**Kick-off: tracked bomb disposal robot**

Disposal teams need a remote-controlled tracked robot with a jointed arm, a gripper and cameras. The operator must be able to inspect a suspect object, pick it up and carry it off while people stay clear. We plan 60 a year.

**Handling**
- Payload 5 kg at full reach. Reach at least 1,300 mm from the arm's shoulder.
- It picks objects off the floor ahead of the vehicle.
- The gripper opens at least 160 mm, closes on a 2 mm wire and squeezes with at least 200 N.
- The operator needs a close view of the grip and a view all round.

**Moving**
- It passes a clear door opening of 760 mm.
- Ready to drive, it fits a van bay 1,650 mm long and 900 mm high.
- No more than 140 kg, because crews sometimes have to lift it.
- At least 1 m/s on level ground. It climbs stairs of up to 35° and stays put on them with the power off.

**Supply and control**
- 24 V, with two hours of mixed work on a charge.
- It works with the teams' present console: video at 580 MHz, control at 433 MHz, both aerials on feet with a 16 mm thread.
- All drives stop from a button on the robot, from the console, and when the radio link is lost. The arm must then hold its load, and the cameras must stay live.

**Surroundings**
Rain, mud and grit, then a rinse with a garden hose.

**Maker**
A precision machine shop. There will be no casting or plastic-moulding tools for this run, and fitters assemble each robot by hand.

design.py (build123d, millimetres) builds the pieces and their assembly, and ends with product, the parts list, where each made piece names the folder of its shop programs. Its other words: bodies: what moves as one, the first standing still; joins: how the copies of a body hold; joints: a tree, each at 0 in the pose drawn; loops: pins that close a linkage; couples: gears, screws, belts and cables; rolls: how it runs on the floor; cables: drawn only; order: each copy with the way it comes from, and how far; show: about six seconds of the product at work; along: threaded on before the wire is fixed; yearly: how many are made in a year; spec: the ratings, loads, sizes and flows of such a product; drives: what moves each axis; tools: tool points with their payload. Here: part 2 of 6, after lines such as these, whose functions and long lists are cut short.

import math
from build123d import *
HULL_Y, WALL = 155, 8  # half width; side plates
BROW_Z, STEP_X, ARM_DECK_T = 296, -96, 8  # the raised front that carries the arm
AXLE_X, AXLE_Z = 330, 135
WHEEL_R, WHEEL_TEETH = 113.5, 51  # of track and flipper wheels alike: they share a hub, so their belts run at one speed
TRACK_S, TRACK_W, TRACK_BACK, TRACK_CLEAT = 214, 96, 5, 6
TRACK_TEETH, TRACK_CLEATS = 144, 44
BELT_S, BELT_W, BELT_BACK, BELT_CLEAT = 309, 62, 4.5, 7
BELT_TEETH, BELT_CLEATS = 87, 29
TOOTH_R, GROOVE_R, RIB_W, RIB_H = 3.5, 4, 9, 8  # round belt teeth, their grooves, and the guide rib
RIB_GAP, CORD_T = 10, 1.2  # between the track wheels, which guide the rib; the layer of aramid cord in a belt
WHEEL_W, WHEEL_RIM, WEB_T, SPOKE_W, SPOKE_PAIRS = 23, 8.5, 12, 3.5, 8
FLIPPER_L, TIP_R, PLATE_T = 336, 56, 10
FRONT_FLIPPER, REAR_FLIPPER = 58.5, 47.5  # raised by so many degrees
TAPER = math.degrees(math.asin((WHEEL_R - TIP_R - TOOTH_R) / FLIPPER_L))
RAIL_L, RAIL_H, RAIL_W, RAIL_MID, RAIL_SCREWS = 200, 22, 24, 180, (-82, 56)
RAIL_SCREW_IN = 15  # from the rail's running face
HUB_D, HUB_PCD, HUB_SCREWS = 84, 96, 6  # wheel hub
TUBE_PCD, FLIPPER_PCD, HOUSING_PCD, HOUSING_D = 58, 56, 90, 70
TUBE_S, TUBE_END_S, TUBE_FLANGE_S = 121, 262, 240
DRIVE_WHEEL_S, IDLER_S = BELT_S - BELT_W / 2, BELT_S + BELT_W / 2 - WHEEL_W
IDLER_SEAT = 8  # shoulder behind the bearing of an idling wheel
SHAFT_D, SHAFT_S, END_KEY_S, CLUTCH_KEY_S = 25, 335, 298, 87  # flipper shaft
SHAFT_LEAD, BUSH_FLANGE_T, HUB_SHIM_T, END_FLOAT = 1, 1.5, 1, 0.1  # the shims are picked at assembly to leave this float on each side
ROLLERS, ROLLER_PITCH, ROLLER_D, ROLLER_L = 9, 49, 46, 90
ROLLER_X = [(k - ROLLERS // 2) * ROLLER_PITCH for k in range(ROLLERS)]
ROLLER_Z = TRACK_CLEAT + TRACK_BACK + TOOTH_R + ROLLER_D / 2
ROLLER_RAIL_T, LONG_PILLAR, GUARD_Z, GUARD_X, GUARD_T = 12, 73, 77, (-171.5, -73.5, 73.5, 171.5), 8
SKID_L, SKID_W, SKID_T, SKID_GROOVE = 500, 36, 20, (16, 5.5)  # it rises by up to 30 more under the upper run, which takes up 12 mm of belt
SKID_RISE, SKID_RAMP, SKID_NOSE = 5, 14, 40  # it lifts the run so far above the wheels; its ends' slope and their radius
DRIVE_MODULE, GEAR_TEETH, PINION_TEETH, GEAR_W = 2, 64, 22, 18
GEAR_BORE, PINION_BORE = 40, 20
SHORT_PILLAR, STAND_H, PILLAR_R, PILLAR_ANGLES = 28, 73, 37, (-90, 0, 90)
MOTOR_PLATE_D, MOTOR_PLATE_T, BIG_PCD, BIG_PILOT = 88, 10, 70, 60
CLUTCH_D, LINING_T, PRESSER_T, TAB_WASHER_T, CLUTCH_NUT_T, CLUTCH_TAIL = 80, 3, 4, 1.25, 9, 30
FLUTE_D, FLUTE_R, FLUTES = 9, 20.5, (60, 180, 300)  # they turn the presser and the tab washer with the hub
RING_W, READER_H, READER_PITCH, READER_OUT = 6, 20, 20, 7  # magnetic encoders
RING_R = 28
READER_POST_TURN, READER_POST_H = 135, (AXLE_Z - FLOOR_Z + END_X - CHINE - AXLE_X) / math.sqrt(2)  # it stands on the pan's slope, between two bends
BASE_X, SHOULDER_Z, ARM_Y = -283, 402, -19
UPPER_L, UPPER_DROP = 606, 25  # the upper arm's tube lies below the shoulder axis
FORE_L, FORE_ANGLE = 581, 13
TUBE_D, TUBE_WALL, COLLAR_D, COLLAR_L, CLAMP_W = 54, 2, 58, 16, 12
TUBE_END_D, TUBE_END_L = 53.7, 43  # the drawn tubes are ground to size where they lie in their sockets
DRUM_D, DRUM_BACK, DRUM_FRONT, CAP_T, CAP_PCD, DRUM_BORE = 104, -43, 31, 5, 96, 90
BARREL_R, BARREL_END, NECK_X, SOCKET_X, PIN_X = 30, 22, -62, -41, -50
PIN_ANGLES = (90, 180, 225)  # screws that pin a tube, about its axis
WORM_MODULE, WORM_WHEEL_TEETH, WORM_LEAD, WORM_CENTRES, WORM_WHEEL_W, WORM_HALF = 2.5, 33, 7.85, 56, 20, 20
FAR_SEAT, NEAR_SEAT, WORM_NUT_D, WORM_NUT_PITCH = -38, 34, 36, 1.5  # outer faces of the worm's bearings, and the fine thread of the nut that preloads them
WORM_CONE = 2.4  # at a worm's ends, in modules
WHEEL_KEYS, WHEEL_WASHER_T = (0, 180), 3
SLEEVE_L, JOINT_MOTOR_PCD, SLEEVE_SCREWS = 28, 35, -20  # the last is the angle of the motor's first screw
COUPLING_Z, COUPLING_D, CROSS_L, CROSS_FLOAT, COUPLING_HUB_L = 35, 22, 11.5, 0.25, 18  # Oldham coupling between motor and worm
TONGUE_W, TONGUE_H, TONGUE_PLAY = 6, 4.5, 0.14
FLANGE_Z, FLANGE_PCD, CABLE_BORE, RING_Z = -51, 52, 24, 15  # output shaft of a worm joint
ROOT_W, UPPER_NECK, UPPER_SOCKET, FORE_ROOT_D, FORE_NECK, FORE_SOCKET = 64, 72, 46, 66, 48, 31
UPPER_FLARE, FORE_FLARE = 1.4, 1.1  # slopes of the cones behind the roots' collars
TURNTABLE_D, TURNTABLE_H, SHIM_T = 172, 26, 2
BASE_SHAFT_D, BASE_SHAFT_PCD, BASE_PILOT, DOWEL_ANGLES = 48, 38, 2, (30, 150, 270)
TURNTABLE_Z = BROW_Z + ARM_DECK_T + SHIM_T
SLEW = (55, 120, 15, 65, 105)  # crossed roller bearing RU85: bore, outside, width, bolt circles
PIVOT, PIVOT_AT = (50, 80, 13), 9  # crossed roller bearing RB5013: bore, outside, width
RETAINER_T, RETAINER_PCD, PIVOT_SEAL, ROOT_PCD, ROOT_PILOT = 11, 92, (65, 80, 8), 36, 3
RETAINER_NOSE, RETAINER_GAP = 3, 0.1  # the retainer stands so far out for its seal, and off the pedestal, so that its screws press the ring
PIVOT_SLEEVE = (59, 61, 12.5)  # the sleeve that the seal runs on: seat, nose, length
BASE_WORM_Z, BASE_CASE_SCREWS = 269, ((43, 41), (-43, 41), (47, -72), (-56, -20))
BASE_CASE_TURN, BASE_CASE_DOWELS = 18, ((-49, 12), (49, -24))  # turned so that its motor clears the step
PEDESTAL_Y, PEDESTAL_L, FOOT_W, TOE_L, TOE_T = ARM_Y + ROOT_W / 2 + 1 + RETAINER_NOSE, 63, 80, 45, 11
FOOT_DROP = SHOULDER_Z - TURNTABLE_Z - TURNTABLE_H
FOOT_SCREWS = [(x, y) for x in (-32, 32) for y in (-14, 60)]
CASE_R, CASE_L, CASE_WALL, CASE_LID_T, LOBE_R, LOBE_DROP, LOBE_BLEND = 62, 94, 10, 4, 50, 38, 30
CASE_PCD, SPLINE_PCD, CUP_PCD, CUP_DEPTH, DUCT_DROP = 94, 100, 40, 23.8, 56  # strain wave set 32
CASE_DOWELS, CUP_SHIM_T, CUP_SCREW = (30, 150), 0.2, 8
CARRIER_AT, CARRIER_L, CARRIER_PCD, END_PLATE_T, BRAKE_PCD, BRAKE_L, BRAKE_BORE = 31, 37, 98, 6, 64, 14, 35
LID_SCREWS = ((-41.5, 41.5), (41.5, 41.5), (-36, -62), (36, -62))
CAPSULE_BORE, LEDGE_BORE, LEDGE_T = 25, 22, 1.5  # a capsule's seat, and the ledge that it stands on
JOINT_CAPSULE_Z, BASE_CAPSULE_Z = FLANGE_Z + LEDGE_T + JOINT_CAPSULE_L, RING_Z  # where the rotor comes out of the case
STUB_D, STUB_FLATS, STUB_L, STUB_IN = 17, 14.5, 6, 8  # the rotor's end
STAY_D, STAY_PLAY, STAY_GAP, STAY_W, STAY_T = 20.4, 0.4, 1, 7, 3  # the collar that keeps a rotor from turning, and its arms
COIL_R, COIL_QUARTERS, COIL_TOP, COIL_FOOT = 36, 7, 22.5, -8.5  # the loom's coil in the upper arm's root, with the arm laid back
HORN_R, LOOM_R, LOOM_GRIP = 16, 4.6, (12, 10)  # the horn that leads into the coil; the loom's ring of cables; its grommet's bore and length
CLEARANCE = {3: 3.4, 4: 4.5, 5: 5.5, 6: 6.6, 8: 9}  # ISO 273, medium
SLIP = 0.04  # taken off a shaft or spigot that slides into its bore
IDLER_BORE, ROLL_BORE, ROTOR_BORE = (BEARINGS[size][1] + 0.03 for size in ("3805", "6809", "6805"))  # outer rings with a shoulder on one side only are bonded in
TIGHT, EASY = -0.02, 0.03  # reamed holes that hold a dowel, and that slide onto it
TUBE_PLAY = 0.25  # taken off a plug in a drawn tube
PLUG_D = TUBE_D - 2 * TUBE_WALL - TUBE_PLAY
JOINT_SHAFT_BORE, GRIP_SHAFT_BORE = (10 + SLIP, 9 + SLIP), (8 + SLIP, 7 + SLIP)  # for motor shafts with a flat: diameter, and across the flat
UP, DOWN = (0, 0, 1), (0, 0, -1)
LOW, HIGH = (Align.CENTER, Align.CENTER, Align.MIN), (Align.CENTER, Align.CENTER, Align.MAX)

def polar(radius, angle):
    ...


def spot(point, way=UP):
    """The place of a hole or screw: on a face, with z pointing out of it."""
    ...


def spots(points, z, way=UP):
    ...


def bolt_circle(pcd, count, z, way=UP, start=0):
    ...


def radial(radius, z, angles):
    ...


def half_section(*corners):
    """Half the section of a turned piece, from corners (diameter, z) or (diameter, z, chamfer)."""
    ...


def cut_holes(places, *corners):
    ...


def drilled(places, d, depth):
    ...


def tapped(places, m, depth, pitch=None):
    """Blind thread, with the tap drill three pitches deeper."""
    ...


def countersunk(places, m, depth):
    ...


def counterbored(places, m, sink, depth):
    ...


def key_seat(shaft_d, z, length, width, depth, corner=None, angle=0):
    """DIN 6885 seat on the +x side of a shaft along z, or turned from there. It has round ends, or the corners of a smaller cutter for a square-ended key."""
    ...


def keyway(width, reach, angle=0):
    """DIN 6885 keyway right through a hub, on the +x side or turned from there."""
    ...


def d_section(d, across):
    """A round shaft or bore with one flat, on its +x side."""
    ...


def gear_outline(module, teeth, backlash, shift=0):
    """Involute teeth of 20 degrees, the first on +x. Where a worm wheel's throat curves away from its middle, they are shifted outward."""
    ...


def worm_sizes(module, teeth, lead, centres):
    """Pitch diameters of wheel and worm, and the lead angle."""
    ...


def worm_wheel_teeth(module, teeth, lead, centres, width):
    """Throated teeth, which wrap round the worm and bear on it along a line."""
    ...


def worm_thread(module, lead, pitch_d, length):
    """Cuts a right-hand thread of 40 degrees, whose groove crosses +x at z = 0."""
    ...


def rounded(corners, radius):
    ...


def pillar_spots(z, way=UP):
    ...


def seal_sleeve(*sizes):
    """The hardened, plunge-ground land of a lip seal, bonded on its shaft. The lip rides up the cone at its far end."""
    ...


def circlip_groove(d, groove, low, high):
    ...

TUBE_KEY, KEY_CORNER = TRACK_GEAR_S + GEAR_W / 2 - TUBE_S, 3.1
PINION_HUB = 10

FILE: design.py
def make_drive_pinion():
    with BuildPart() as pinion:
        extrude(gear_outline(DRIVE_MODULE, PINION_TEETH, 0.12), amount=GEAR_W)
        Cylinder(19, PINION_HUB, align=HIGH)
        revolve(half_section((0, -PINION_HUB), (PINION_BORE + 1, -PINION_HUB), (PINION_BORE, 0.5 - PINION_HUB), (PINION_BORE, GEAR_W - 0.5), (PINION_BORE + 1, GEAR_W),
                             (0, GEAR_W)), Axis.Z, mode=Mode.SUBTRACT)
        keyway(6, 12.8)
        drilled(radial(19, -PINION_HUB / 2, [180]), 5, 12)
    return pinion.part


def make_motor_plate():
    with BuildPart() as plate:
        revolve(half_section((BIG_PILOT, 0, 0.5), (MOTOR_PLATE_D, 0, 0.3), (MOTOR_PLATE_D, MOTOR_PLATE_T, 0.3), (BIG_PILOT, MOTOR_PLATE_T)), Axis.Z)
        drilled(bolt_circle(BIG_PCD, 4, MOTOR_PLATE_T, start=45), CLEARANCE[6], MOTOR_PLATE_T)
        countersunk(pillar_spots(0, DOWN), 6, MOTOR_PLATE_T)
    return plate.part


def make_motor_stand():
    """Holds a flipper motor off the side plate against 5 kN at its pinion; it is open toward the gear."""
    with BuildPart() as stand:
        with BuildSketch() as outline:
            Circle(MOTOR_PLATE_D / 2)
            Circle(27, mode=Mode.SUBTRACT)
            with Locations((-11, 0)):
                Rectangle(MOTOR_PLATE_D, MOTOR_PLATE_D + 2, align=(Align.MAX, Align.CENTER), mode=Mode.SUBTRACT)
            fillet(outline.vertices().group_by(Axis.X)[0], 2)
        extrude(amount=STAND_H)
        drilled(spots([polar(BIG_PCD / 2, side * a) for side in (-1, 1) for a in (21, 45, 69)], STAND_H), 11.5, STAND_H)  # lightening; at 45 degrees the key reaches the motor's screws
        tapped(pillar_spots(STAND_H) + pillar_spots(0, DOWN), 6, 14)
    return stand.part


def pillar(d, length):
    with BuildPart() as post:
        revolve(half_section((0, 0), (d, 0, 0.5), (d, length, 0.5), (0, length)), Axis.Z)
        if length < 40:
            drilled([spot((0, 0, length))], 6, length)
        else:
            tapped([spot((0, 0, length)), spot((0, 0, 0), DOWN)], 6, 14)
    return post.part


def make_short_pillar():
    return pillar(14, SHORT_PILLAR)


def make_long_pillar():
    return pillar(12, LONG_PILLAR)


CLUTCH_FLANGE = GEAR_W + LINING_T
CLUTCH_THREAD = (-LINING_T - PRESSER_T - 2, RING_W - CLUTCH_TAIL)


def make_clutch_hub():
    """z = 0 is the gear's inner face; the nut runs on M40 x 1.5."""
    top, (start, end), seat = CLUTCH_FLANGE + 10, CLUTCH_THREAD, 40 - SLIP
    with BuildPart() as hub:
        revolve(half_section((SHAFT_D, -CLUTCH_TAIL, 0.5), (36 - SLIP, -CLUTCH_TAIL, 0.5), (36 - SLIP, end), (seat, end, 1), (seat, start), (37.6, start), (37.6, start + 3), (seat, start + 3),
                             (seat, CLUTCH_FLANGE), (CLUTCH_D, CLUTCH_FLANGE), (CLUTCH_D, top, 2), (SHAFT_D, top, 0.5)), Axis.Z)
        keyway(8, 15.8)
        drilled(spots([polar(FLUTE_R, a) for a in FLUTES], -CLUTCH_TAIL, DOWN), FLUTE_D, CLUTCH_TAIL - LINING_T + 1)
        drilled(radial(CLUTCH_D / 2, CLUTCH_FLANGE + 4.5, [0]), 5, 26)
    return hub.part


def make_clutch_presser():
    with BuildPart() as presser:
        with BuildSketch():
            Circle(CLUTCH_D / 2)
            Circle(20.2, mode=Mode.SUBTRACT)
            with Locations(*[polar(FLUTE_R, a) for a in FLUTES]):
                Circle(FLUTE_D / 2 - 0.3)
        extrude(amount=PRESSER_T)
    return presser.part


def make_flipper_shaft():
    """The clutch's key is dropped into the long seat and slid home. Both ends lead in, for bushes and O-rings."""
    with BuildPart() as shaft:
        revolve(half_section((0, -SHAFT_S), (SHAFT_D, -SHAFT_S, SHAFT_LEAD), (SHAFT_D, SHAFT_S, SHAFT_LEAD), (0, SHAFT_S)), Axis.Z)
        for end in (-1, 1):
            key_seat(SHAFT_D, end * END_KEY_S, 40, 8, 4)
        key_seat(SHAFT_D, CLUTCH_KEY_S - 32, 114, 8, 4)
        tapped([spot((0, 0, SHAFT_S)), spot((0, 0, -SHAFT_S), DOWN)], 8, 17)
    return shaft.part


def reader_spots(ring_r, z, way=UP):
    """The two screws of an encoder's reader, which lies on the +y side of its ring."""
    return spots([(side * READER_PITCH / 2, ring_r + READER_OUT) for side in (-1, 1)], z, way)


def make_reader_post():
    """Stands on the belly pan's stiff slope; y points there from the flipper shaft."""
    top, foot = RING_R, READER_POST_H
    with BuildPart() as post:
        with Locations((0, (top + foot) / 2)):
            Box(32, foot - top, WALL, align=HIGH)
        drilled(reader_spots(RING_R, 0), 3, WALL)
        tapped([spot((x, foot, -WALL / 2), (0, 1, 0)) for x in (-9, 9)], 4, 10.5)
    return post.part


# ================================================================ wheels, belts and flippers
def spoke_windows(rim, hub, path, width, corner):
    """The windows between pairs of mirrored spokes, whose centre line runs through path."""
    def line(side, angle):
        return [tuple(Vector(x, side * y).rotate(Axis.Z, angle))[:2] for x, y in path]

    step, windows = 360 / SPOKE_PAIRS, []
    for first, second in ((line(-1, 0), line(1, 0)), (line(1, 0), line(-1, step))):
        with BuildSketch() as window:
            Polygon(*first, *reversed(second), align=None)
            offset(amount=-width / 2, kind=Kind.INTERSECTION)
            Circle(rim, mode=Mode.INTERSECT)
            Circle(hub, mode=Mode.SUBTRACT)
            fillet([v for v in window.vertices() if min(abs(Vector(v).length - r) for r in (rim, hub)) < 1e-3], corner)
        windows += [Rot(0, 0, k * step) * window.face() for k in range(SPOKE_PAIRS)]
    return windows


KINKED_SPOKE = ((20, 5.2), (75, 11), (130, 41))
BOWED_SPOKE = ((16, 4.2), (39, 7), (66, 3))
STRAIGHT_SPOKE = ((20, 4), (130, 26))


def toothed_wheel(hub_r, spoke):
    with BuildSketch() as outline:
        Circle(WHEEL_R)
        with PolarLocations(WHEEL_R, WHEEL_TEETH):
            Circle(GROOVE_R, mode=Mode.SUBTRACT)
        add(spoke_windows(WHEEL_R - WHEEL_RIM, hub_r, spoke, SPOKE_W, 3.2), mode=Mode.SUBTRACT)
    return outline.sketch


def lead_in_bore(d, low, high):
    """Cuts a seat that is entered from above."""
    revolve(half_section((0, low), (d, low), (d, high - 0.5), (d + 1, high), (0, high)), Axis.Z, mode=Mode.SUBTRACT)


def sprocket(spoke):
    """Dished from above, and screwed to the wheel hub by its web."""
    with BuildPart() as wheel:
        extrude(toothed_wheel(54, spoke), amount=WHEEL_W)
        drilled([spot((0, 0, WHEEL_W))], 2 * (WHEEL_R - WHEEL_RIM) + 1, WHEEL_W - WEB_T)
        lead_in_bore(HUB_D, 0, WEB_T)
        drilled(bolt_circle(HUB_PCD, HUB_SCREWS, WEB_T), CLEARANCE[5], WEB_T)
    return wheel.part


def make_track_wheel():
    """It yields at 6.5 kN on one land; a drop of 150 onto one axle's tracks brings 4.4 kN on each wheel."""
    return sprocket(STRAIGHT_SPOKE)


def make_flipper_drive_wheel():
    return sprocket(KINKED_SPOKE)


def idler(outline, hub_r, rim_r):
    """Dished from behind, with the bearing's seat in front."""
    with BuildPart() as wheel:
        extrude(outline, amount=WHEEL_W)
        revolve(half_section((2 * hub_r, 0), (2 * rim_r, 0), (2 * rim_r, WHEEL_W - WEB_T), (2 * hub_r, WHEEL_W - WEB_T)), Axis.Z, mode=Mode.SUBTRACT)
        lead_in_bore(IDLER_BORE, IDLER_SEAT, WHEEL_W)
        Hole(17)
    return wheel.part


def make_flipper_outer_wheel():
    return idler(toothed_wheel(28, KINKED_SPOKE), 27, WHEEL_R - WHEEL_RIM + 0.5)


def make_tip_wheel():
    with BuildSketch() as outline:
        Circle(TIP_R)
        add(spoke_windows(TIP_R - 3.5, 23, BOWED_SPOKE, 3, 2.6), mode=Mode.SUBTRACT)
    return idler(outline.sketch, 22, TIP_R - 3)


def belt_loop(wheels, grow=0):
    """The closed line round wheels (x, y, radius), anticlockwise from behind the first, which lies at the origin."""
    def leaves(one, following):
        run = Vector(following[:2]) - Vector(one[:2])
        return (math.degrees(math.atan2(run.Y, run.X) - math.acos((one[2] - following[2]) / run.length)) - 180) % 360 + 180

    circuit = [*wheels, wheels[0]]
    angles = [180, *map(leaves, circuit, circuit[1:]), 540]
    arcs = [[Vector(x, y) + Vector(polar(r + grow, a)) for a in (on, (on + off) / 2, off)] for (x, y, r), on, off in zip(circuit, angles, angles[1:])]
    edges = [Edge.make_three_point_arc(*arcs[0])]
    for before, arc in zip(arcs, arcs[1:]):
        edges += [Edge.make_line(before[-1], arc[0]), Edge.make_three_point_arc(*arc)]
    return Wire(edges)


END_ROLLERS = [(AXLE_X + x, ROLLER_Z - AXLE_Z, ROLLER_D / 2 + TOOTH_R) for x in (ROLLER_X[0], ROLLER_X[-1])]
SKID_ENDS = [(AXLE_X + end * (SKID_L / 2 - SKID_RAMP), WHEEL_R + SKID_RISE - SKID_NOSE, SKID_NOSE) for end in (1, -1)]
TRACK = ([(0, 0, WHEEL_R), *END_ROLLERS, (2 * AXLE_X, 0, WHEEL_R), *SKID_ENDS], TRACK_TEETH, TRACK_W)
BELT = ([(0, 0, WHEEL_R), (FLIPPER_L, 0, TIP_R + TOOTH_R)], BELT_TEETH, BELT_W)
TRACK_PHASE = (180 - FRONT_FLIPPER) * WHEEL_TEETH / 360 % 1  # in pitches: on the front hub the track's teeth lie in line with the flipper belt's


def cord_depth(wheels, teeth):
    """How far behind the teeth's roots the cord lies: on that line a belt and its wheel have the same pitch, 14.2 in tracks and flippers."""
    return (WHEEL_TEETH * belt_loop(wheels).length / (2 * math.pi) - teeth * WHEEL_R) / (teeth - WHEEL_TEETH)


def belt_cord(wheels, teeth, width):
    """Half of the layer that carries the pull: it reaches from the guide rib to the belt's edge."""
    depth = cord_depth(wheels, teeth)
    with BuildPart() as cord:
        extrude(Pos(0, 0, RIB_W / 4) * Face(belt_loop(wheels, depth + CORD_T / 2), [belt_loop(wheels, depth - CORD_T / 2)]), amount=width / 2 - RIB_W / 4, dir=UP)
    return cord.part


def endless_belt(wheels, teeth, width, back, cleat, cleats, phase=0):
    """Round teeth and a guide rib inside, and cleats outside. Teeth and cleats are evenly spaced along the cord."""
    depth = cord_depth(wheels, teeth)
    line, cord = belt_loop(wheels, depth), belt_cord(wheels, teeth, width)

    def stations(count):
        shares = [(k + phase) / count for k in range(count)]
        return [Pos(line @ t) * Rot(0, 0, math.degrees(math.atan2((line % t).Y, (line % t).X))) * Pos(0, depth) for t in shares]

    with BuildPart() as belt:
        with BuildSketch():
            add(Face(belt_loop(wheels, back), [belt_loop(wheels)]))
            with Locations(*stations(teeth)):
                Circle(TOOTH_R)
            with Locations(*stations(cleats)):
                Polygon((-3.5, -back - cleat), (3.5, -back - cleat), (6.5, 1 - back), (-6.5, 1 - back), align=None)
        extrude(amount=width / 2, both=True)
        extrude(Face(belt_loop(wheels, 1), [belt_loop(wheels, -RIB_H)]), amount=RIB_W / 2, both=True)
        add([cord, cord.mirror(Plane.XY)], mode=Mode.SUBTRACT)
    return belt.part


def make_main_track():
    return endless_belt(*TRACK, TRACK_BACK, TRACK_CLEAT, TRACK_CLEATS, TRACK_PHASE)


def make_flipper_belt():
    return endless_belt(*BELT, BELT_BACK, BELT_CLEAT, BELT_CLEATS)


def rail_place(edge):
    """The middle of a guide rail's running face, with y pointing at the belt."""
    return Rot(0, 0, -edge * TAPER) * Pos(RAIL_MID, edge * (WHEEL_R - TOOTH_R)) * Rot(0, 0, 90 - 90 * edge)


def make_flipper_plate():
    def edge(along, inward=0):
        return tuple(Vector(along, WHEEL_R - RIB_H - 2 - inward).rotate(Axis.Z, -TAPER))[:2]

    def both_sides(*corners):
        return [(x, -y) for x, y in corners] + list(reversed(corners))

    with BuildSketch() as windows:
        for inner, outer in ((50, 128), (142, 184), (198, 240)):
            with BuildSketch(mode=Mode.PRIVATE) as row:
                Circle(outer)
                Circle(inner, mode=Mode.SUBTRACT)
            add(row.sketch)
        Rectangle(2 * FLIPPER_L, 13, mode=Mode.SUBTRACT)
        with BuildSketch(mode=Mode.PRIVATE) as last:
            Circle(276)
            Circle(254, mode=Mode.SUBTRACT)
        add(last.sketch)
        Polygon(*both_sides((4, 26), edge(82, 22), edge(300, 22)), align=None, mode=Mode.INTERSECT)
        fillet(windows.vertices(), 5)
    with BuildPart() as plate:
        with BuildSketch():
            add(rounded(both_sides((-46, 22), (-14, 44), edge(72), edge(286), (304, 20), (FLIPPER_L + 22, 20)), 14))
            add(windows.sketch, mode=Mode.SUBTRACT)
            Circle(20.1, mode=Mode.SUBTRACT)
            with Locations((FLIPPER_L, 0)):
                SlotOverall(17, 8.5, mode=Mode.SUBTRACT)  # the tip axle slides here to tension the belt
        extrude(amount=PLATE_T / 2, both=True)
        drilled(bolt_circle(FLIPPER_PCD, 6, PLATE_T / 2, start=30), 6, PLATE_T)
        drilled([rail_place(side) * spot((way * x, -RAIL_SCREW_IN, PLATE_T / 2)) for side in (-1, 1) for way in (-1, 1) for x in RAIL_SCREWS], 4, PLATE_T)
    return plate.part


def make_guide_rail():
    wall, bays = 5, 3
    with BuildPart() as rail:
        with BuildSketch():
            Polygon((-RAIL_L / 2, -RAIL_H), (RAIL_L / 2, -RAIL_H), (RAIL_L / 2, -2), (RAIL_L / 2 - 8, 0), (8 - RAIL_L / 2, 0), (-RAIL_L / 2, -2), align=None)
        extrude(amount=RAIL_W)
        with BuildSketch(Plane.XY.offset(wall)):
            with Locations((0, -wall - RAIL_H)):
                with GridLocations((RAIL_L - 4) / bays, 0, bays, 1):
                    RectangleRounded((RAIL_L - 4) / bays - 4, 2 * RAIL_H, 5.5)
        extrude(amount=RAIL_W, mode=Mode.SUBTRACT)
        drilled(spots([(x, -RAIL_SCREW_IN) for x in RAIL_SCREWS], wall), CLEARANCE[4], wall)
    return rail.part


HUB_NOSE = IDLER_S + IDLER_SEAT - BELT_S + PLATE_T / 2


def make_flipper_hub():
    """z = 0 bears on the flipper plate; the inner end runs against a shim on the tube shaft's bush. The keyway runs out as an open slot in the nose."""
    tail = TUBE_END_S + BUSH_FLANGE_T + END_FLOAT + HUB_SHIM_T - BELT_S + PLATE_T / 2
    with BuildPart() as hub:
        revolve(half_section((SHAFT_D, tail, 0.5), (40, tail, 2), (40, -8), (72, -8, 0.5), (72, 0), (40, 0), (40, PLATE_T + 2, 0.5), (30, PLATE_T + 2), (30, HUB_NOSE, 0.5),
                             (SHAFT_D, HUB_NOSE)), Axis.Z)
        keyway(8, 15.8)
        drilled(bolt_circle(FLIPPER_PCD, 6, 0, start=30), CLEARANCE[6], 8)
    return hub.part


def make_tip_sleeve():
    shoulder = HUB_NOSE - PLATE_T
    with BuildPart() as sleeve:
        revolve(half_section((8.2, 0), (30, 0, 0.5), (30, shoulder), (25, shoulder), (25, shoulder + 10, 0.5), (8.2, shoulder + 10)), Axis.Z)
    return sleeve.part


END_WASHER_T = 6


def axle_cap():
    revolve(half_section((0, 0), (30, 0, 0.3), (30, END_WASHER_T, 1), (0, END_WASHER_T)), Axis.Z)


def make_end_washer():
    with BuildPart() as washer:
        axle_cap()
        countersunk([spot((0, 0, END_WASHER_T))], 8, END_WASHER_T)
    return washer.part


def make_tip_nut():
    with BuildPart() as nut:
        axle_cap()
        Hole(4)
        drilled(bolt_circle(20, 2, END_WASHER_T), 3, END_WASHER_T)  # for a pin spanner
    return nut.part


# ================================================================ worm joints: base, elbow and wrist
# The wheel turns about z, with the cap toward +z; the worm lies along x below it, with its motor toward -x.
WORM_AXIS = Plane(origin=(0, -WORM_CENTRES, 0), x_dir=(0, 1, 0), z_dir=(-1, 0, 0)).location
WORM_SIZES = (WORM_MODULE, WORM_WHEEL_TEETH, WORM_LEAD, WORM_CENTRES)
CABLE_WAYS, CABLE_WAY_R, CABLE_WAY_D = (-43, -65, -87), 22.8, 8  # for two, three and two cables, beside the worm, on the cap's side
SLEEVE_NOTCH, NOTCH_R, TUBE_SLOT = (-84.5, -44), 24.4, (22, 10)  # the slot in a tube's end uncovers the middle way
BAY_AT, BAY_D, BAY_H = (-19, -34.5, 18.8), 40, 8  # an undercut in the gear room's wall, where the cables turn toward the shaft
SHIELD_Z, SHIELD_T, SHIELD_POSTS, SHIELD_FLUTE = 10.8, 1.5, (30, 150, 310), 8  # the guard between the cables and the teeth, whose posts lie in flutes of that wall
MOUTH_X, CABLE_WAY_L = NECK_X - COLLAR_L, 33
CABLE_WAY_MOUTHS = [WORM_AXIS * spot((*polar(CABLE_WAY_R, a), -SOCKET_X)) for a in CABLE_WAYS]


def worm_tunnel(mouth, socket_d):
    """Cuts the seats of the worm's bearings, the thread of their nut and the socket behind it."""
    floor, end, thread = -SOCKET_X, -mouth, NEAR_SEAT - 1
    cut_holes([WORM_AXIS], (0, FAR_SEAT - 1.5), (30, FAR_SEAT - 1.5), (30, FAR_SEAT), (35, FAR_SEAT), (35, thread), (WORM_NUT_D, thread), (WORM_NUT_D, floor), (socket_d, floor),
              (socket_d, end - 0.5), (socket_d + 1, end), (0, end))


def barrel_section(z):
    """A slice of the fitting that flows from the tube into the drum."""
    w, centre, buried = math.sqrt(BARREL_R ** 2 - z * z), Vector(BARREL_END, -WORM_CENTRES), DRUM_D / 2 - 2
    lean = math.degrees(math.atan2(centre.Y, centre.X) + math.acos((buried - w) / centre.length))
    arc = [centre + Vector(polar(w, a)) for a in (-90, (lean - 90) / 2, lean)]
    gusset = [Vector(-50.6, -11.5), Vector(-53.5, -22.3), Vector(NECK_X, -25.5)]
    corners = [gusset[-1], Vector(NECK_X, -WORM_CENTRES - w), arc[0]]
    edges = [Edge.make_line(*corners[1:]), Edge.make_three_point_arc(*arc), Edge.make_line(arc[-1], polar(buried, lean)), Edge.make_line(polar(buried, lean), gusset[0]),
             Edge.make_three_point_arc(*gusset), Edge.make_line(*corners[:2])]
    return Pos(0, 0, z) * Face(Wire(edges))


def slit_collar(axis, start):
    """Adds the slit collar that a clamp draws onto the tube; it stands out along the axis's z."""
    with Locations(axis * Pos(0, 0, start - 1)):
        Cylinder(COLLAR_D / 2, COLLAR_L + 1, align=LOW)
    with Locations(axis * Pos(0, 0, start + 3)):
        Box(2 * COLLAR_D, 4.2, COLLAR_L, align=LOW, mode=Mode.SUBTRACT)

def make_joint_drum():
    with BuildPart() as drum:
        loft([barrel_section(BARREL_R * math.sin(math.radians(a))) for a in range(-84, 85, 12)])
        with Locations((0, 0, DRUM_BACK)):
            Cylinder(DRUM_D / 2, DRUM_FRONT - DRUM_BACK, align=LOW)
        slit_collar(WORM_AXIS, -NECK_X)
        revolve(half_section((0, DRUM_BACK), (63, DRUM_BACK), (62, DRUM_BACK + 0.5), (62, DRUM_BACK + 12), (57, DRUM_BACK + 12), (57, -25), (62, -25), (62, -11), (DRUM_BORE, -11),
                             (DRUM_BORE, DRUM_FRONT), (0, DRUM_FRONT)), Axis.Z, mode=Mode.SUBTRACT)
        worm_tunnel(MOUTH_X, TUBE_END_D + SLIP)
        for mouth in CABLE_WAY_MOUTHS:
            drilled([mouth], CABLE_WAY_D, CABLE_WAY_L)
        with Locations(BAY_AT):
            Cylinder(BAY_D / 2, BAY_H, align=LOW, mode=Mode.SUBTRACT)
        drilled(spots([polar(DRUM_BORE / 2, a) for a in SHIELD_POSTS], DRUM_FRONT), SHIELD_FLUTE, DRUM_FRONT - SHIELD_Z)
        countersunk([WORM_AXIS * p for p in radial(BARREL_R - 0.2, -PIN_X, PIN_ANGLES)], 4, 5)
        tapped(bolt_circle(CAP_PCD, 4, DRUM_FRONT), 3, 7)
        cut_holes(spots([polar(39.2, a) for a in range(-30, 211, 20)], -11), (0, 0), (11, 0), (11, -26), (0, -29.3))  # lightening
    return drum.part


def stub_section(play=0):
    """The end of a slip ring's rotor, with a flat toward each end of x."""
    with BuildSketch() as section:
        Circle((STUB_D + play) / 2)
        Rectangle(STUB_FLATS + play, 2 * STUB_D, mode=Mode.INTERSECT)
    return section.sketch


def rotor_collar(face, top, way_out):
    """Adds the collar that holds a slip ring's rotor by its flats, from the case's face up to z = top. Above the rotor it is open toward the angle at which the cables leave."""
    place, high, mouth = Pos(0, 0, face) * Rot(0, 0, way_out + 90), top - face, STUB_D + STAY_PLAY + 1
    with Locations(place * Pos(0, 0, STAY_GAP)):
        Cylinder(STAY_D / 2, high - STAY_GAP, align=LOW)
        Cone(mouth / 2, STUB_FLATS / 2, 1.5, align=LOW, mode=Mode.SUBTRACT)
    extrude(place * stub_section(STAY_PLAY), amount=high, mode=Mode.SUBTRACT)
    with Locations(place * Pos(0, -(STAY_D + STAY_W) / 2, STUB_L)):
        Box(2 * STAY_D, STAY_D, high, align=LOW, mode=Mode.SUBTRACT)


def make_cable_guard():
    """Covers the worm wheel's teeth and the mesh, and keeps cables and grease apart. Two arms over the encoder's ring hold the slip ring's rotor.
    The cap holds its posts down; it is open at the encoder's reader."""
    room, worm, arms = DRUM_BORE / 2 - 0.3, 17.9, RING_Z + RING_W + 1.5
    with BuildPart() as guard:
        with BuildSketch(Plane.YZ):
            with Locations((0, -WORM_CENTRES / 2)):
                Rectangle(2 * DRUM_D, 2 * (SHIELD_Z + SHIELD_T) + WORM_CENTRES)
            with Locations((-WORM_CENTRES, 0)):
                Circle(worm + SHIELD_T)
                Circle(worm, mode=Mode.SUBTRACT)
        extrude(amount=DRUM_D / 2, both=True)
        with BuildSketch(Plane.XY.offset(SHIELD_Z)):
            Circle(room)
            Circle(RING_R + 1, mode=Mode.SUBTRACT)
            Rectangle(36, DRUM_D, align=(Align.CENTER, Align.MIN), mode=Mode.SUBTRACT)
        extrude(amount=DRUM_FRONT, mode=Mode.INTERSECT)
        with Locations(*spots([polar(DRUM_BORE / 2, a) for a in SHIELD_POSTS], SHIELD_Z)):
            Cylinder(SHIELD_FLUTE / 2 - 0.2, DRUM_FRONT - SHIELD_Z, align=LOW)
        with Locations(*[Pos(0, 0, arms) * Rot(0, 0, a) for a in SHIELD_POSTS[:2]]):
            Box(DRUM_BORE / 2, STAY_W, STAY_T, align=(Align.MIN, Align.CENTER, Align.MIN))
        rotor_collar(JOINT_CAPSULE_Z, arms + STAY_T, SHIELD_POSTS[1] + 90)
    return guard.part


def make_joint_cap():
    with BuildPart() as cap:
        Cylinder(DRUM_D / 2, CAP_T, align=LOW)
        with BuildSketch(Plane.XY.offset(CAP_T)) as scallops:  # they leave a cross of ribs
            with PolarLocations(46, 4):
                Circle(28)
            Circle(42, mode=Mode.INTERSECT)
            fillet(scallops.vertices().filter_by(lambda v: Vector(v.X, v.Y).length > 41), 3.2)
        extrude(amount=-1.5, mode=Mode.SUBTRACT)
        countersunk(bolt_circle(CAP_PCD, 4, CAP_T), 3, CAP_T)
        drilled(reader_spots(RING_R, CAP_T), 3, CAP_T)
    return cap.part


def worm_blank(module, tip, half):
    """Its ends are coned to below the root, so that the thread runs out without a feather edge."""
    cone = WORM_CONE * module
    return (tip - 2 * cone, -half), (tip, cone - half), (tip, half - cone), (tip - 2 * cone, half)


def cut_tongue(foot, angle):
    """Leaves a tongue of the Oldham coupling on a round end: it stands from z = foot, and runs along x or is turned from there."""
    with BuildSketch(Plane.XY.offset(foot)) as flats:
        Circle(COUPLING_D)
        Rectangle(3 * COUPLING_D, TONGUE_W - TONGUE_PLAY, rotation=angle, mode=Mode.SUBTRACT)
    extrude(flats.sketch, amount=TONGUE_H, mode=Mode.SUBTRACT)


WORM_CORE = (10.5, NEAR_SEAT - 11 - FAR_SEAT)  # drilled out to save weight
WORM_JOURNAL = 15.01  # m5, where a worm's bearing is pressed on
FAR_JOURNAL = 15 - SLIP  # slides into the bearing in a housing's blind end, and is bonded there


def make_worm():
    _, pitch_d, _ = worm_sizes(*WORM_SIZES)
    tip, half, end = pitch_d + 2 * WORM_MODULE, WORM_HALF, COUPLING_Z + TONGUE_H
    with BuildPart() as worm:
        revolve(half_section((0, FAR_SEAT), (FAR_JOURNAL, FAR_SEAT, 0.5), (FAR_JOURNAL, FAR_SEAT + 11), (20, FAR_SEAT + 11), (20, -half), *worm_blank(WORM_MODULE, tip, half), (20, half),
                             (20, NEAR_SEAT - 11), (WORM_JOURNAL, NEAR_SEAT - 11), (WORM_JOURNAL, end, 0.5), (0, end)), Axis.Z)
        worm_thread(WORM_MODULE, WORM_LEAD, pitch_d, 2 * half)
        cut_tongue(COUPLING_Z, 0)
        drilled([spot((0, 0, FAR_SEAT), DOWN)], *WORM_CORE)
    return worm.part


def make_coupling_cross():
    """It slides on the worm's tongue one way and on the hub's the other, so that the motor may lie 0.8 off the worm's axis. The rated torque presses on it with 51 MPa."""
    with BuildPart() as cross:
        revolve(half_section((0, 0), (COUPLING_D, 0, 0.5), (COUPLING_D, CROSS_L, 0.5), (0, CROSS_L)), Axis.Z)
        with Locations(Pos(0, 0, 0), Pos(0, 0, CROSS_L) * Rot(0, 0, 90)):
            Box(2 * COUPLING_D, TONGUE_W, 2 * TONGUE_H, mode=Mode.SUBTRACT)
    return cross.part


def make_coupling_hub():
    """A set screw holds it on the flat of the motor's shaft."""
    with BuildPart() as hub:
        revolve(half_section((0, -TONGUE_H), (COUPLING_D, -TONGUE_H, 0.5), (COUPLING_D, COUPLING_HUB_L, 0.5), (0, COUPLING_HUB_L)), Axis.Z)
        extrude(d_section(*JOINT_SHAFT_BORE), amount=COUPLING_HUB_L, both=True, mode=Mode.SUBTRACT)
        cut_tongue(-TONGUE_H, 90)
        drilled(radial(COUPLING_D / 2, COUPLING_HUB_L / 2, [0]), 5, COUPLING_D / 2)
    return hub.part


def make_worm_nut():
    """Sets the preload of the worm's bearings, and takes its thrust of up to 5 kN into the housing."""
    thickness = -SOCKET_X - NEAR_SEAT
    with BuildPart() as nut:
        revolve(half_section((24, 0, 0.3), (WORM_NUT_D, 0, 0.6), (WORM_NUT_D, thickness, 0.6), (24, thickness, 0.3)), Axis.Z)
        drilled(bolt_circle(29.5, 2, thickness), 3, thickness)  # for a pin spanner
    return nut.part


def make_worm_wheel():
    """At 110 N m its teeth bear 2.7 kN, or 145 MPa at the root of one alone; the keys press on it with 60 MPa."""
    with BuildPart() as wheel:
        add(worm_wheel_teeth(*WORM_SIZES, WORM_WHEEL_W))
        lead_in_bore(40, -WORM_WHEEL_W / 2, WORM_WHEEL_W / 2)
        for angle in WHEEL_KEYS:
            keyway(12, 23.3, angle)
    return wheel.part


def wheel_seat(bore):
    """The end of an output shaft: the worm wheel's seat, its circlip groove, and the encoder ring's seat."""
    seat, ring_seat = 40 - SLIP, 36 - SLIP
    return ((40, -13), (seat, -12.5), *circlip_groove(seat, 37.5, WORM_WHEEL_W / 2, WORM_WHEEL_W / 2 + 1.85), (seat, RING_Z), (ring_seat, RING_Z), (ring_seat, RING_Z + RING_W, 0.5),
            (bore, RING_Z + RING_W, 1))


def wheel_key_seats():
    for angle in WHEEL_KEYS:
        key_seat(40, 0.2, WORM_WHEEL_W, 12, 5, KEY_CORNER, angle)


def make_joint_shaft():
    with BuildPart() as shaft:
        revolve(half_section((LEDGE_BORE, FLANGE_Z, 0.5), (64, FLANGE_Z, 0.5), (64, DRUM_BACK - 1), (46, DRUM_BACK - 1), (46, DRUM_BACK), (40, DRUM_BACK), *wheel_seat(CAPSULE_BORE),
                             (CAPSULE_BORE, FLANGE_Z + LEDGE_T), (LEDGE_BORE, FLANGE_Z + LEDGE_T)), Axis.Z)
        wheel_key_seats()
        drilled(bolt_circle(FLANGE_PCD, 6, FLANGE_Z, DOWN, start=30), 5, 7)
    return shaft.part


def make_motor_sleeve():
    """Lies in the tube's end and carries the gear motor."""
    with BuildPart() as sleeve:
        revolve(half_section((25, 0), (PLUG_D, 0, 0.5), (PLUG_D, SLEEVE_L, 0.5), (25, SLEEVE_L, 0.5)), Axis.Z)
        countersunk(bolt_circle(JOINT_MOTOR_PCD, 4, 0, DOWN, start=SLEEVE_SCREWS), 4, SLEEVE_L)
        drilled(radial(PLUG_D / 2, SOCKET_X - PIN_X, PIN_ANGLES), 4, 14)
        with BuildSketch():  # cable way
            SlotArc(Edge.make_circle(NOTCH_R, start_angle=SLEEVE_NOTCH[0], end_angle=SLEEVE_NOTCH[1]), 10.2)
        extrude(amount=SLEEVE_L, mode=Mode.SUBTRACT)
    return sleeve.part


ROOT_PIN = 9  # from the floor of a root's socket


def arm_tube(length):
    """Pinned at the drum's end, z = 0, and at the root's. Its slot lies on +x."""
    with BuildPart() as tube:
        bore, near, far = TUBE_D - 2 * TUBE_WALL, TUBE_END_L, length - TUBE_END_L
        revolve(half_section((bore, 0), (TUBE_END_D, 0), (TUBE_END_D, near), (TUBE_D, near), (TUBE_D, far), (TUBE_END_D, far), (TUBE_END_D, length), (bore, length)), Axis.Z)
        drilled(radial(TUBE_D / 2, SOCKET_X - PIN_X, [a - CABLE_WAYS[1] for a in PIN_ANGLES]), CLEARANCE[4], 4)
        drilled(radial(TUBE_D / 2, length - ROOT_PIN, [a - CABLE_WAYS[1] for a in (90, 270)]), 6, 4)
        with BuildSketch(Plane.YZ):
            SlotOverall(2 * TUBE_SLOT[0], TUBE_SLOT[1], rotation=90)
        extrude(amount=TUBE_D, mode=Mode.SUBTRACT)
    return tube.part


def make_upper_arm_tube():
    return arm_tube(UPPER_L + SOCKET_X - UPPER_SOCKET)


def make_forearm_tube():
    return arm_tube(FORE_L + SOCKET_X - FORE_SOCKET)


CLAMP_SCREW = spot((38.5, 8, CLAMP_W / 2), (0, 1, 0))


def make_tube_clamp():
    with BuildPart() as clamp:
        with BuildSketch() as outline:
            Circle(33)
            with Locations((34, 0)):
                Rectangle(23, 16)
            fillet(outline.vertices().filter_by_position(Axis.X, 25, 50), 3.2)
            Circle(COLLAR_D / 2, mode=Mode.SUBTRACT)
            with Locations((37, 0)):
                Rectangle(22, 3.2, mode=Mode.SUBTRACT)
        extrude(amount=CLAMP_W)
        drilled([CLAMP_SCREW], CLEARANCE[4], 8)
        drilled([CLAMP_SCREW], 4, 18)
    return clamp.part


def root_axis(offset):
    """The tube's axis in a root fitting: z runs out along the tube, x is the link's upper side."""
    return Plane(origin=(0, offset, 0), x_dir=(0, 1, 0), z_dir=(1, 0, 0)).location


def root_fitting(d, offset, neck, flare, socket):
    """Adds a hub about z that narrows into a tube's socket along x, and cuts that socket."""
    axis, half = root_axis(offset), BARREL_R + 1
    with BuildSketch() as plan:
        Circle(d / 2)
        with Locations((neck / 2 + 4, offset)):
            RectangleRounded(neck + 8, 2 * half, 6)
        make_hull(plan.edges())
    extrude(plan.sketch, amount=ROOT_W / 2, both=True)
    cone = half_section((0, -d), (2 * half + 2 * flare * (neck + d), -d), (2 * half - 1, neck), (0, neck))
    add(axis * Solid.revolve(cone, 360, Axis.Z), mode=Mode.INTERSECT)
    slit_collar(axis, neck)
    cut_holes([axis], (0, socket), (TUBE_END_D + SLIP, socket), (TUBE_END_D + SLIP, neck + COLLAR_L - 0.5), (TUBE_END_D + SLIP + 1, neck + COLLAR_L), (0, neck + COLLAR_L))
    drilled([spot((socket + ROOT_PIN, offset, ROOT_W / 2))], 6, ROOT_W)


UPPER_ROOT_FLOOR, FORE_ROOT_BORE, ROOT_WAY_D = 14, (40, 50), 18
COIL_WAY, COIL_WAY_L = (UPPER_DROP - COIL_R, COIL_FOOT), 36  # the loom leaves its coil at a tangent, below the tube's pin
ROOT_BOSS_Z = ARM_Y - PEDESTAL_Y - PIVOT_AT  # its boss bears on the inner ring of the shoulder's bearing
ROOT_DOWELS = [polar(ROOT_PCD / 2, a) for a in DOWEL_ANGLES]  # three of 6 mm carry 480 N m at 315 MPa in shear, without the screws' friction


def make_upper_arm_root():
    with BuildPart() as root:
        root_fitting(DRUM_D, -UPPER_DROP, UPPER_NECK, UPPER_FLARE, UPPER_SOCKET)
        drilled([spot((0, 0, ROOT_W / 2))], 88, ROOT_W - UPPER_ROOT_FLOOR)
        revolve(half_section((0, -ROOT_W / 2), (PIVOT_SLEEVE[0], -ROOT_W / 2), (PIVOT_SLEEVE[0], ROOT_BOSS_Z), (0, ROOT_BOSS_Z)), Axis.Z)
        cut_holes([spot((0, 0, ROOT_BOSS_Z), DOWN)], (0, 0), (PIVOT[0] + 1, 0), (PIVOT[0], -0.5), (PIVOT[0], -ROOT_PILOT), (0, -ROOT_PILOT))
        drilled([spot((0, 0, 0))], ROOT_WAY_D, ROOT_W)
        drilled(bolt_circle(ROOT_PCD, 6, 0), CLEARANCE[6], ROOT_W)
        drilled(spots(ROOT_DOWELS, 0), 6 + EASY, ROOT_W)
        drilled([root_axis(-UPPER_DROP) * spot((*COIL_WAY, UPPER_SOCKET))], ROOT_WAY_D, COIL_WAY_L)
        tapped(bolt_circle(CAP_PCD, 4, ROOT_W / 2), 3, 7)
    return root.part


def make_forearm_root():
    with BuildPart() as root:
        root_fitting(FORE_ROOT_D, 0, FORE_NECK, FORE_FLARE, FORE_SOCKET)
        drilled([spot((0, 0, -ROOT_W / 2), DOWN)], *FORE_ROOT_BORE)
        drilled([root_axis(0) * spot((0, 0, FORE_SOCKET))], ROOT_WAY_D, FORE_SOCKET)
        counterbored(bolt_circle(FLANGE_PCD, 6, ROOT_W / 2, start=30), 5, 10.5, ROOT_W)
    return root.part


# ================================================================ arm base but for the turntable
BASE_CASE_TOP, BASE_CASE_X = BASE_WORM_Z - BROW_Z, (-68, 55)
BASE_PINS = [WORM_AXIS * p for p in radial(29, -PIN_X, [180]) + radial(DRUM_FRONT, -PIN_X, [270])]


def make_base_gear_case():
    mouth, end = BASE_CASE_X
    with BuildPart() as case:
        with BuildSketch(Plane.XY.offset(BASE_CASE_TOP)) as outline:
            Circle(DRUM_D / 2)
            with Locations(((mouth + end) / 2, -WORM_CENTRES)):
                Rectangle(end - mouth, 58)
            with Locations(*BASE_CASE_SCREWS[:2], BASE_CASE_SCREWS[3], *BASE_CASE_DOWELS):
                Circle(8)
            make_hull(outline.edges())
        extrude(amount=DRUM_FRONT - BASE_CASE_TOP)
        Hole(DRUM_BORE / 2)
        worm_tunnel(mouth, PLUG_D + TUBE_PLAY)
        countersunk(BASE_PINS, 4, 8)
        drilled(spots(BASE_CASE_SCREWS, DRUM_FRONT), CLEARANCE[5], DRUM_FRONT - BASE_CASE_TOP)
        drilled(spots(BASE_CASE_DOWELS, BASE_CASE_TOP, DOWN), 6 + EASY, 14)
        tapped(bolt_circle(CAP_PCD, 4, DRUM_FRONT), 3, 7)
    return case.part


BASE_COVER_T = 3
STAY_SCREWS = ((-22, -8), (-22, 8))


def make_base_gear_cover():
    with BuildPart() as cover:
        with BuildSketch():
            Circle(DRUM_D / 2)
            Circle(16, mode=Mode.SUBTRACT)
        extrude(amount=BASE_COVER_T)
        drilled(bolt_circle(CAP_PCD, 4, BASE_COVER_T), CLEARANCE[3], BASE_COVER_T)
        drilled(reader_spots(RING_R, BASE_COVER_T) + [Rot(0, 0, -BASE_CASE_TURN) * p for p in spots(STAY_SCREWS, BASE_COVER_T)], 3, BASE_COVER_T)
    return cover.part


def make_rotor_stay():
    """Stands inside the base's cover, and holds the slip ring's rotor; the cables leave it toward the nose."""
    foot = DRUM_FRONT - STAY_T
    with BuildPart() as stay:
        with BuildSketch(Plane.XY.offset(foot)):
            for screw in STAY_SCREWS:
                SlotCenterPoint(Vector(screw) / 2, screw, STAY_W + 2)
        extrude(amount=STAY_T)
        rotor_collar(BASE_CAPSULE_Z, DRUM_FRONT, 0)
        drilled(spots(STAY_SCREWS, DRUM_FRONT), CLEARANCE[3], STAY_T)
    return stay.part


TURNTABLE_ROOF, SKIRT_ROOF = SLEW[2] + 2, SLEW[2] - 2
FOOT_SPOTS = [spot((x, y, TURNTABLE_ROOF if y < 0 else SKIRT_ROOF), DOWN) for x, y in FOOT_SCREWS]
BASE_SHAFT_TOP = BASE_WORM_Z - TURNTABLE_Z - TURNTABLE_ROOF - BASE_PILOT
BASE_DOWELS = [polar(BASE_SHAFT_PCD / 2, a) for a in DOWEL_ANGLES]


def make_base_shaft():
    with BuildPart() as shaft:
        revolve(half_section((CAPSULE_BORE, BASE_SHAFT_TOP, 1), (BASE_SHAFT_D - SLIP, BASE_SHAFT_TOP, 0.5), (BASE_SHAFT_D - SLIP, -13, 0.5), *wheel_seat(LEDGE_BORE),
                             (LEDGE_BORE, BASE_CAPSULE_Z), (CAPSULE_BORE, BASE_CAPSULE_Z)), Axis.Z)
        wheel_key_seats()
        tapped(bolt_circle(BASE_SHAFT_PCD, 6, BASE_SHAFT_TOP, DOWN), 5, 14.5)
        drilled(spots(BASE_DOWELS, BASE_SHAFT_TOP, DOWN), 6 + TIGHT, 14.5)
    return shaft.part


def make_slew_shim():
    """Its two spigots centre the slew bearing on the deck's bore."""
    spigot, bore, low, high = SLEW[0] - SLIP, BASE_SHAFT_D + 2, -4, SHIM_T + 4
    with BuildPart() as shim:
        revolve(half_section((bore, low), (spigot, low, 0.5), (spigot, 0), (80, 0), (80, SHIM_T), (spigot, SHIM_T), (spigot, high, 0.5), (bore, high)), Axis.Z)
        drilled(bolt_circle(SLEW[3], 8, SHIM_T), CLEARANCE[5], SHIM_T)
    return shim.part


def make_turntable():
    pilot = TURNTABLE_ROOF + BASE_PILOT
    with BuildPart() as table:
        revolve(half_section((TURNTABLE_D - 6, 0), (TURNTABLE_D, 0, 0.5), (TURNTABLE_D, TURNTABLE_H, 2), (CAPSULE_BORE, TURNTABLE_H, 0.5), (CAPSULE_BORE, pilot), (BASE_SHAFT_D, pilot),
                             (BASE_SHAFT_D, TURNTABLE_ROOF, 0.5), (90, TURNTABLE_ROOF), (90, SLEW[2]), (SLEW[1], SLEW[2]), (SLEW[1], SKIRT_ROOF, 0.5), (TURNTABLE_D - 6, SKIRT_ROOF)), Axis.Z)
        drilled(bolt_circle(SLEW[4], 8, TURNTABLE_H, start=22.5), 5, TURNTABLE_H - SLEW[2])
        countersunk(bolt_circle(BASE_SHAFT_PCD, 6, TURNTABLE_H), 5, TURNTABLE_H - pilot)
        drilled(spots(BASE_DOWELS, TURNTABLE_H), 6 + EASY, TURNTABLE_H - pilot)
        countersunk(FOOT_SPOTS, 6, TURNTABLE_H - SKIRT_ROOF)
    return table.part


# ================================================================ shoulder: z runs from the arm's side through the drive
SHOULDER_RING_R, SHOULDER_RING_Z, PEDESTAL_FLOOR = 34, 39, 29
CARRIER_SCREWS = (0, 180)
LOBE_STEP = 9  # the lower lobe clears the turntable so far
FOOT_WAY = 28  # the cable channel under the foot
CASE_DOWEL_SPOTS = [polar(CASE_PCD / 2, a) for a in CASE_DOWELS]  # they centre the circular spline on the output bearing


def make_shoulder_pedestal():
    with BuildPart() as pedestal:
        with BuildSketch(Plane.XY.offset(RETAINER_T)) as outline:
            Circle(DRUM_D / 2)
            with Locations((0, 4 - FOOT_DROP)):
                Rectangle(FOOT_W, 8)
            make_hull(outline.edges())
        extrude(amount=PEDESTAL_L - RETAINER_T)
        with Locations((0, -FOOT_DROP, RETAINER_T)):  # the toe covers the cables on their way from the turntable's middle
            Box(FOOT_W, TOE_T, TOE_L + RETAINER_T, align=(Align.CENTER, Align.MIN, Align.MAX))
        seat = PIVOT_AT + PIVOT[2]
        revolve(half_section((0, RETAINER_T), (PIVOT[1] + 1, RETAINER_T), (PIVOT[1], RETAINER_T + 0.5), (PIVOT[1], seat), (72, seat), (72, PEDESTAL_L), (0, PEDESTAL_L)), Axis.Z, mode=Mode.SUBTRACT)
        with BuildSketch(Plane.XY.offset(PEDESTAL_FLOOR)) as room:  # the cup, and below it the encoder's reader and the cables
            Circle(42)
            with Locations((0, -42)):
                RectangleRounded(36, 48, 8)
        extrude(amount=PEDESTAL_L, mode=Mode.SUBTRACT)
        with BuildSketch(Plane.XZ.offset(FOOT_DROP)):
            with Locations((0, 12)):
                SlotOverall(86, FOOT_WAY, rotation=90)
        extrude(amount=2 - TOE_T, mode=Mode.SUBTRACT)
        tapped(bolt_circle(RETAINER_PCD, 8, RETAINER_T, DOWN, start=22.5), 4, 12.5)
        drilled(spots(CASE_DOWEL_SPOTS, PEDESTAL_L), 6 + TIGHT, 12.5)
        tapped(bolt_circle(CASE_PCD, 6, PEDESTAL_L), 5, 12)
        drilled([spot((x, -FOOT_DROP, y - PEDESTAL_Y), (0, -1, 0)) for x, y in FOOT_SCREWS if y < 0], 6, TOE_T)
        tapped([spot((x, -FOOT_DROP, y - PEDESTAL_Y), (0, -1, 0)) for x, y in FOOT_SCREWS if y > 0], 6, 9)
        tapped([Rot(0, 0, 180) * p for p in reader_spots(SHOULDER_RING_R, PEDESTAL_FLOOR)], 3, 7)
    return pedestal.part


def make_bearing_retainer():
    """Clamps the split outer ring of the shoulder's bearing into the pedestal, and holds the lip seal. Its recess and the pedestal's seat come to 12.9 for a ring of 13."""
    _, seal, wide = PIVOT_SEAL
    front, back = -RETAINER_NOSE, RETAINER_T - RETAINER_GAP
    with BuildPart() as retainer:
        revolve(half_section((seal, front, 0.8), (DRUM_D, front, 0.5), (DRUM_D, back), (PIVOT[1] + SLIP, back, 0.5), (PIVOT[1] + SLIP, PIVOT_AT), (72, PIVOT_AT), (72, front + wide),
                             (seal, front + wide)), Axis.Z)
        countersunk(bolt_circle(RETAINER_PCD, 8, front, DOWN, start=22.5), 4, back - front)
    return retainer.part


def make_pivot_sleeve():
    return seal_sleeve(PIVOT_SEAL[0], *PIVOT_SLEEVE)


def lobes():
    """The drive's drum and the lobe for its cables below it, with a blend on each side."""
    big, small = CASE_R + LOBE_BLEND, LOBE_R + LOBE_BLEND
    drop = (big ** 2 - small ** 2 + LOBE_DROP ** 2) / (2 * LOBE_DROP)
    blend, lobe = Vector(math.sqrt(big ** 2 - drop ** 2), -drop), Vector(0, -LOBE_DROP)
    upper, lower = blend * (CASE_R / big), lobe + (blend - lobe) * (LOBE_R / small)
    with BuildSketch() as outline:
        with BuildLine():
            ThreePointArc(upper, (0, CASE_R), (-upper.X, upper.Y))
            ThreePointArc(lower, (0, -LOBE_DROP - LOBE_R), (-lower.X, lower.Y))
            mirror(RadiusArc(upper, lower, -LOBE_BLEND), Plane.YZ)
        make_face()
    return outline.sketch


def make_shoulder_case():
    with BuildPart() as case:
        extrude(lobes(), amount=CASE_L)
        with Locations((0, -FOOT_DROP - 20, 0)):
            Box(2 * LOBE_R, 40, LOBE_STEP, align=LOW, mode=Mode.SUBTRACT)
        drilled([spot((0, 0, CASE_L))], 84, CASE_L)
        drilled([spot((0, 0, CASE_L))], 110, CASE_L - CASE_WALL)  # seat of the circular spline and the motor carrier
        with BuildSketch():  # cable duct
            with Locations((0, -DUCT_DROP)):
                RectangleRounded(36, 21, 10.4)
        extrude(amount=CASE_L, mode=Mode.SUBTRACT)
        with BuildSketch(Plane.XY.offset(LOBE_STEP + 4)):
            with Locations((0, -LOBE_DROP - 17)):
                Circle(27)
        extrude(amount=CASE_L, mode=Mode.SUBTRACT)
        countersunk(bolt_circle(CASE_PCD, 6, CASE_WALL), 5, CASE_WALL)
        drilled(spline_spots(CASE_WALL), 5, CASE_WALL)
        drilled(spots(CASE_DOWEL_SPOTS, CASE_WALL), 6 + EASY, CASE_WALL)
        tapped(spots(LID_SCREWS, CASE_L), 3, 8)
        countersunk(radial(CASE_R, CARRIER_AT + CARRIER_L / 2, CARRIER_SCREWS), 5, 9)
    return case.part


def spline_spots(z):
    """Ten of the circular spline's twelve holes; the duct passes the other two."""
    return [p for p in bolt_circle(SPLINE_PCD, 12, z, start=15) if p.position.Y > -45]


def make_shoulder_lid():
    with BuildPart() as lid:
        extrude(lobes(), amount=CASE_LID_T)
        drilled(spots(LID_SCREWS, CASE_LID_T), CLEARANCE[3], CASE_LID_T)
    return lid.part


SLEEVE_D, SLEEVE_PLAY, SLEEVE_BORE, SLEEVE_END = 17, 0.3, 14.9, 87  # keeps the cables off the spinning rotor, and lets them out beyond it
SLEEVE_FRONT, SLEEVE_FOOT = ARM_Y - PEDESTAL_Y - PEDESTAL_L, CARRIER_AT + CARRIER_L + END_PLATE_T  # it reaches the middle of the arm's root, and stands on the motor's end plate
BRIDGE_SCREWS, BRIDGE_W, BRIDGE_TOP, BRIDGE_SINK = ((-44, 0), (44, 0)), 12, CASE_L - 1, 4
HORN_WALL, HORN_SOCKET, HORN_KEY = 1.2, 16, (4, 8)
HORN_WAY = [(0, 0, 0), (0, 0, COIL_TOP - HORN_R), (0, -HORN_R, COIL_TOP), (2 * HORN_R, -HORN_R, COIL_TOP), (2 * HORN_R, 0, COIL_TOP)]
BEND_EASE = 0.5  # taken off the radii of horn and coil, which leaves a short straight between two bends
SHAFT_FACE, CUP_FACE = PIVOT_AT - ROOT_PILOT + 0.1, PEDESTAL_L + CASE_WALL - CUP_DEPTH - CUP_SHIM_T


def make_cable_sleeve():
    """In the case's frame. It stands still while the shoulder's shaft turns round it, so the loom in it isn't twisted. The brake's bore centres its bridge."""
    under, throat = SLEEVE_FOOT + BRAKE_L + 0.5, SLEEVE_BORE / 2
    with BuildPart() as sleeve:
        with BuildSketch(Plane.XY.offset(under)):
            SlotCenterPoint((0, 0), BRIDGE_SCREWS[1], BRIDGE_W)
        extrude(amount=BRIDGE_TOP - under)
        with Locations(*spots(BRIDGE_SCREWS, SLEEVE_FOOT)):
            Cylinder(BRIDGE_W / 2, under - SLEEVE_FOOT, align=LOW)
        tube, spigot = SLEEVE_D - SLEEVE_PLAY, BRAKE_BORE - SLEEVE_PLAY
        revolve(half_section((0, SLEEVE_FRONT), (tube, SLEEVE_FRONT, 0.3), (tube, SLEEVE_END), (spigot, SLEEVE_END, 0.3), (spigot, BRIDGE_TOP), (0, BRIDGE_TOP)), Axis.Z)
        drilled([spot((0, 0, BRIDGE_TOP))], SLEEVE_BORE, BRIDGE_TOP - SLEEVE_FRONT)
        with BuildSketch(Plane.XY.offset(SLEEVE_END)):  # the cables fan out toward the duct
            Polygon((throat, 0), (-throat, 0), (-2 * throat, -spigot), (2 * throat, -spigot), align=None)
        extrude(amount=BRIDGE_TOP - SLEEVE_END, mode=Mode.SUBTRACT)
        with Locations((0, 0, SLEEVE_FRONT)):  # for the horn's keys
            Box(2 * SLEEVE_D, *(size + SLEEVE_PLAY for size in HORN_KEY), align=LOW, mode=Mode.SUBTRACT)
        counterbored(spots(BRIDGE_SCREWS, BRIDGE_TOP), 3, BRIDGE_SINK, BRIDGE_TOP - SLEEVE_FOOT)
    return sleeve.part


def make_cable_horn():
    """In the root's frame, keyed to the sleeve's end. It leads the loom from the axis out to a tangent, and holds the fixed end of its coil."""
    with BuildLine() as way:
        FilletPolyline(*HORN_WAY, radius=HORN_R - BEND_EASE)
    with BuildPart() as horn:
        hub = SLEEVE_D + 2 * HORN_WALL
        revolve(half_section((0, 0), (SLEEVE_D, 0), (SLEEVE_D, -HORN_SOCKET, 0.4), (hub, -HORN_SOCKET), (hub, 2, 0.5), (0, 2)), Axis.Z)
        Box(SLEEVE_D + 1, *HORN_KEY, align=HIGH)
        drilled([spot((0, 0, 0))], SLEEVE_BORE, HORN_SOCKET)
        for radius, mode in ((SLEEVE_BORE / 2 + HORN_WALL, Mode.ADD), (SLEEVE_BORE / 2, Mode.SUBTRACT)):
            with BuildSketch():
                Circle(radius)
            sweep(path=way.wire(), mode=mode)
    return horn.part


def make_shoulder_shaft():
    """In the pedestal's frame. The arm's root is piloted and dowelled to it, and their screws clamp the bearing's inner ring between them."""
    start, end, shoulder = SHAFT_FACE, CUP_FACE, PIVOT_AT + PIVOT[2]
    with BuildPart() as shaft:
        revolve(half_section((SLEEVE_D + 1, start, 1), (PIVOT[0] - SLIP, start, 0.5), (PIVOT[0] - SLIP, PIVOT_AT), (PIVOT[0], PIVOT_AT + 0.5), (PIVOT[0], shoulder), (58 - SLIP, shoulder, 0.5),
                             (58 - SLIP, end - 2, 0.5), (52, end - 2), (52, end), (26 - SLIP, end), (26 - SLIP, end + 5, 0.5), (SLEEVE_D + 1, end + 5, 0.5)), Axis.Z)
        tapped(bolt_circle(ROOT_PCD, 6, start, DOWN), 6, 17.5)
        drilled(spots(ROOT_DOWELS, start, DOWN), 6 + TIGHT, 11.5)
        tapped(bolt_circle(CUP_PCD, 8, end, start=22.5), CUP_SCREW, 14.5)
    return shaft.part


def make_motor_carrier():
    """Holds the stator and the rotor's front bearing."""
    outside = 110 - SLIP
    with BuildPart() as carrier:
        revolve(half_section((34, 0), (outside, 0, 0.5), (outside, CARRIER_L, 0.5), (85.05, CARRIER_L, 0.5), (85.05, 12.5), (82.6, 12.5), (82.6, 9), (ROTOR_BORE, 9, 0.5), (ROTOR_BORE, 2), (34, 2)), Axis.Z)
        tapped(bolt_circle(CARRIER_PCD, 4, CARRIER_L, start=45), 4, 9)
        tapped(radial(outside / 2, CARRIER_L / 2, CARRIER_SCREWS), 5, 6.5)
    return carrier.part


def make_motor_end_plate():
    """Holds the rotor's rear bearing, the brake and the cable sleeve."""
    with BuildPart() as plate:
        revolve(half_section((ROTOR_BORE, -3, 0.5), (45, -3), (45, 0), (108, 0, 0.5), (108, END_PLATE_T, 0.5), (34, END_PLATE_T), (34, 4), (ROTOR_BORE, 4)), Axis.Z)
        countersunk(bolt_circle(CARRIER_PCD, 4, END_PLATE_T, start=45), 4, END_PLATE_T)
        drilled(bolt_circle(BRAKE_PCD, 3, END_PLATE_T, start=90) + spots(BRIDGE_SCREWS, END_PLATE_T), 3, END_PLATE_T)
        drilled([spot((0, -40, END_PLATE_T))], 8, END_PLATE_T)  # motor leads
    return plate.part
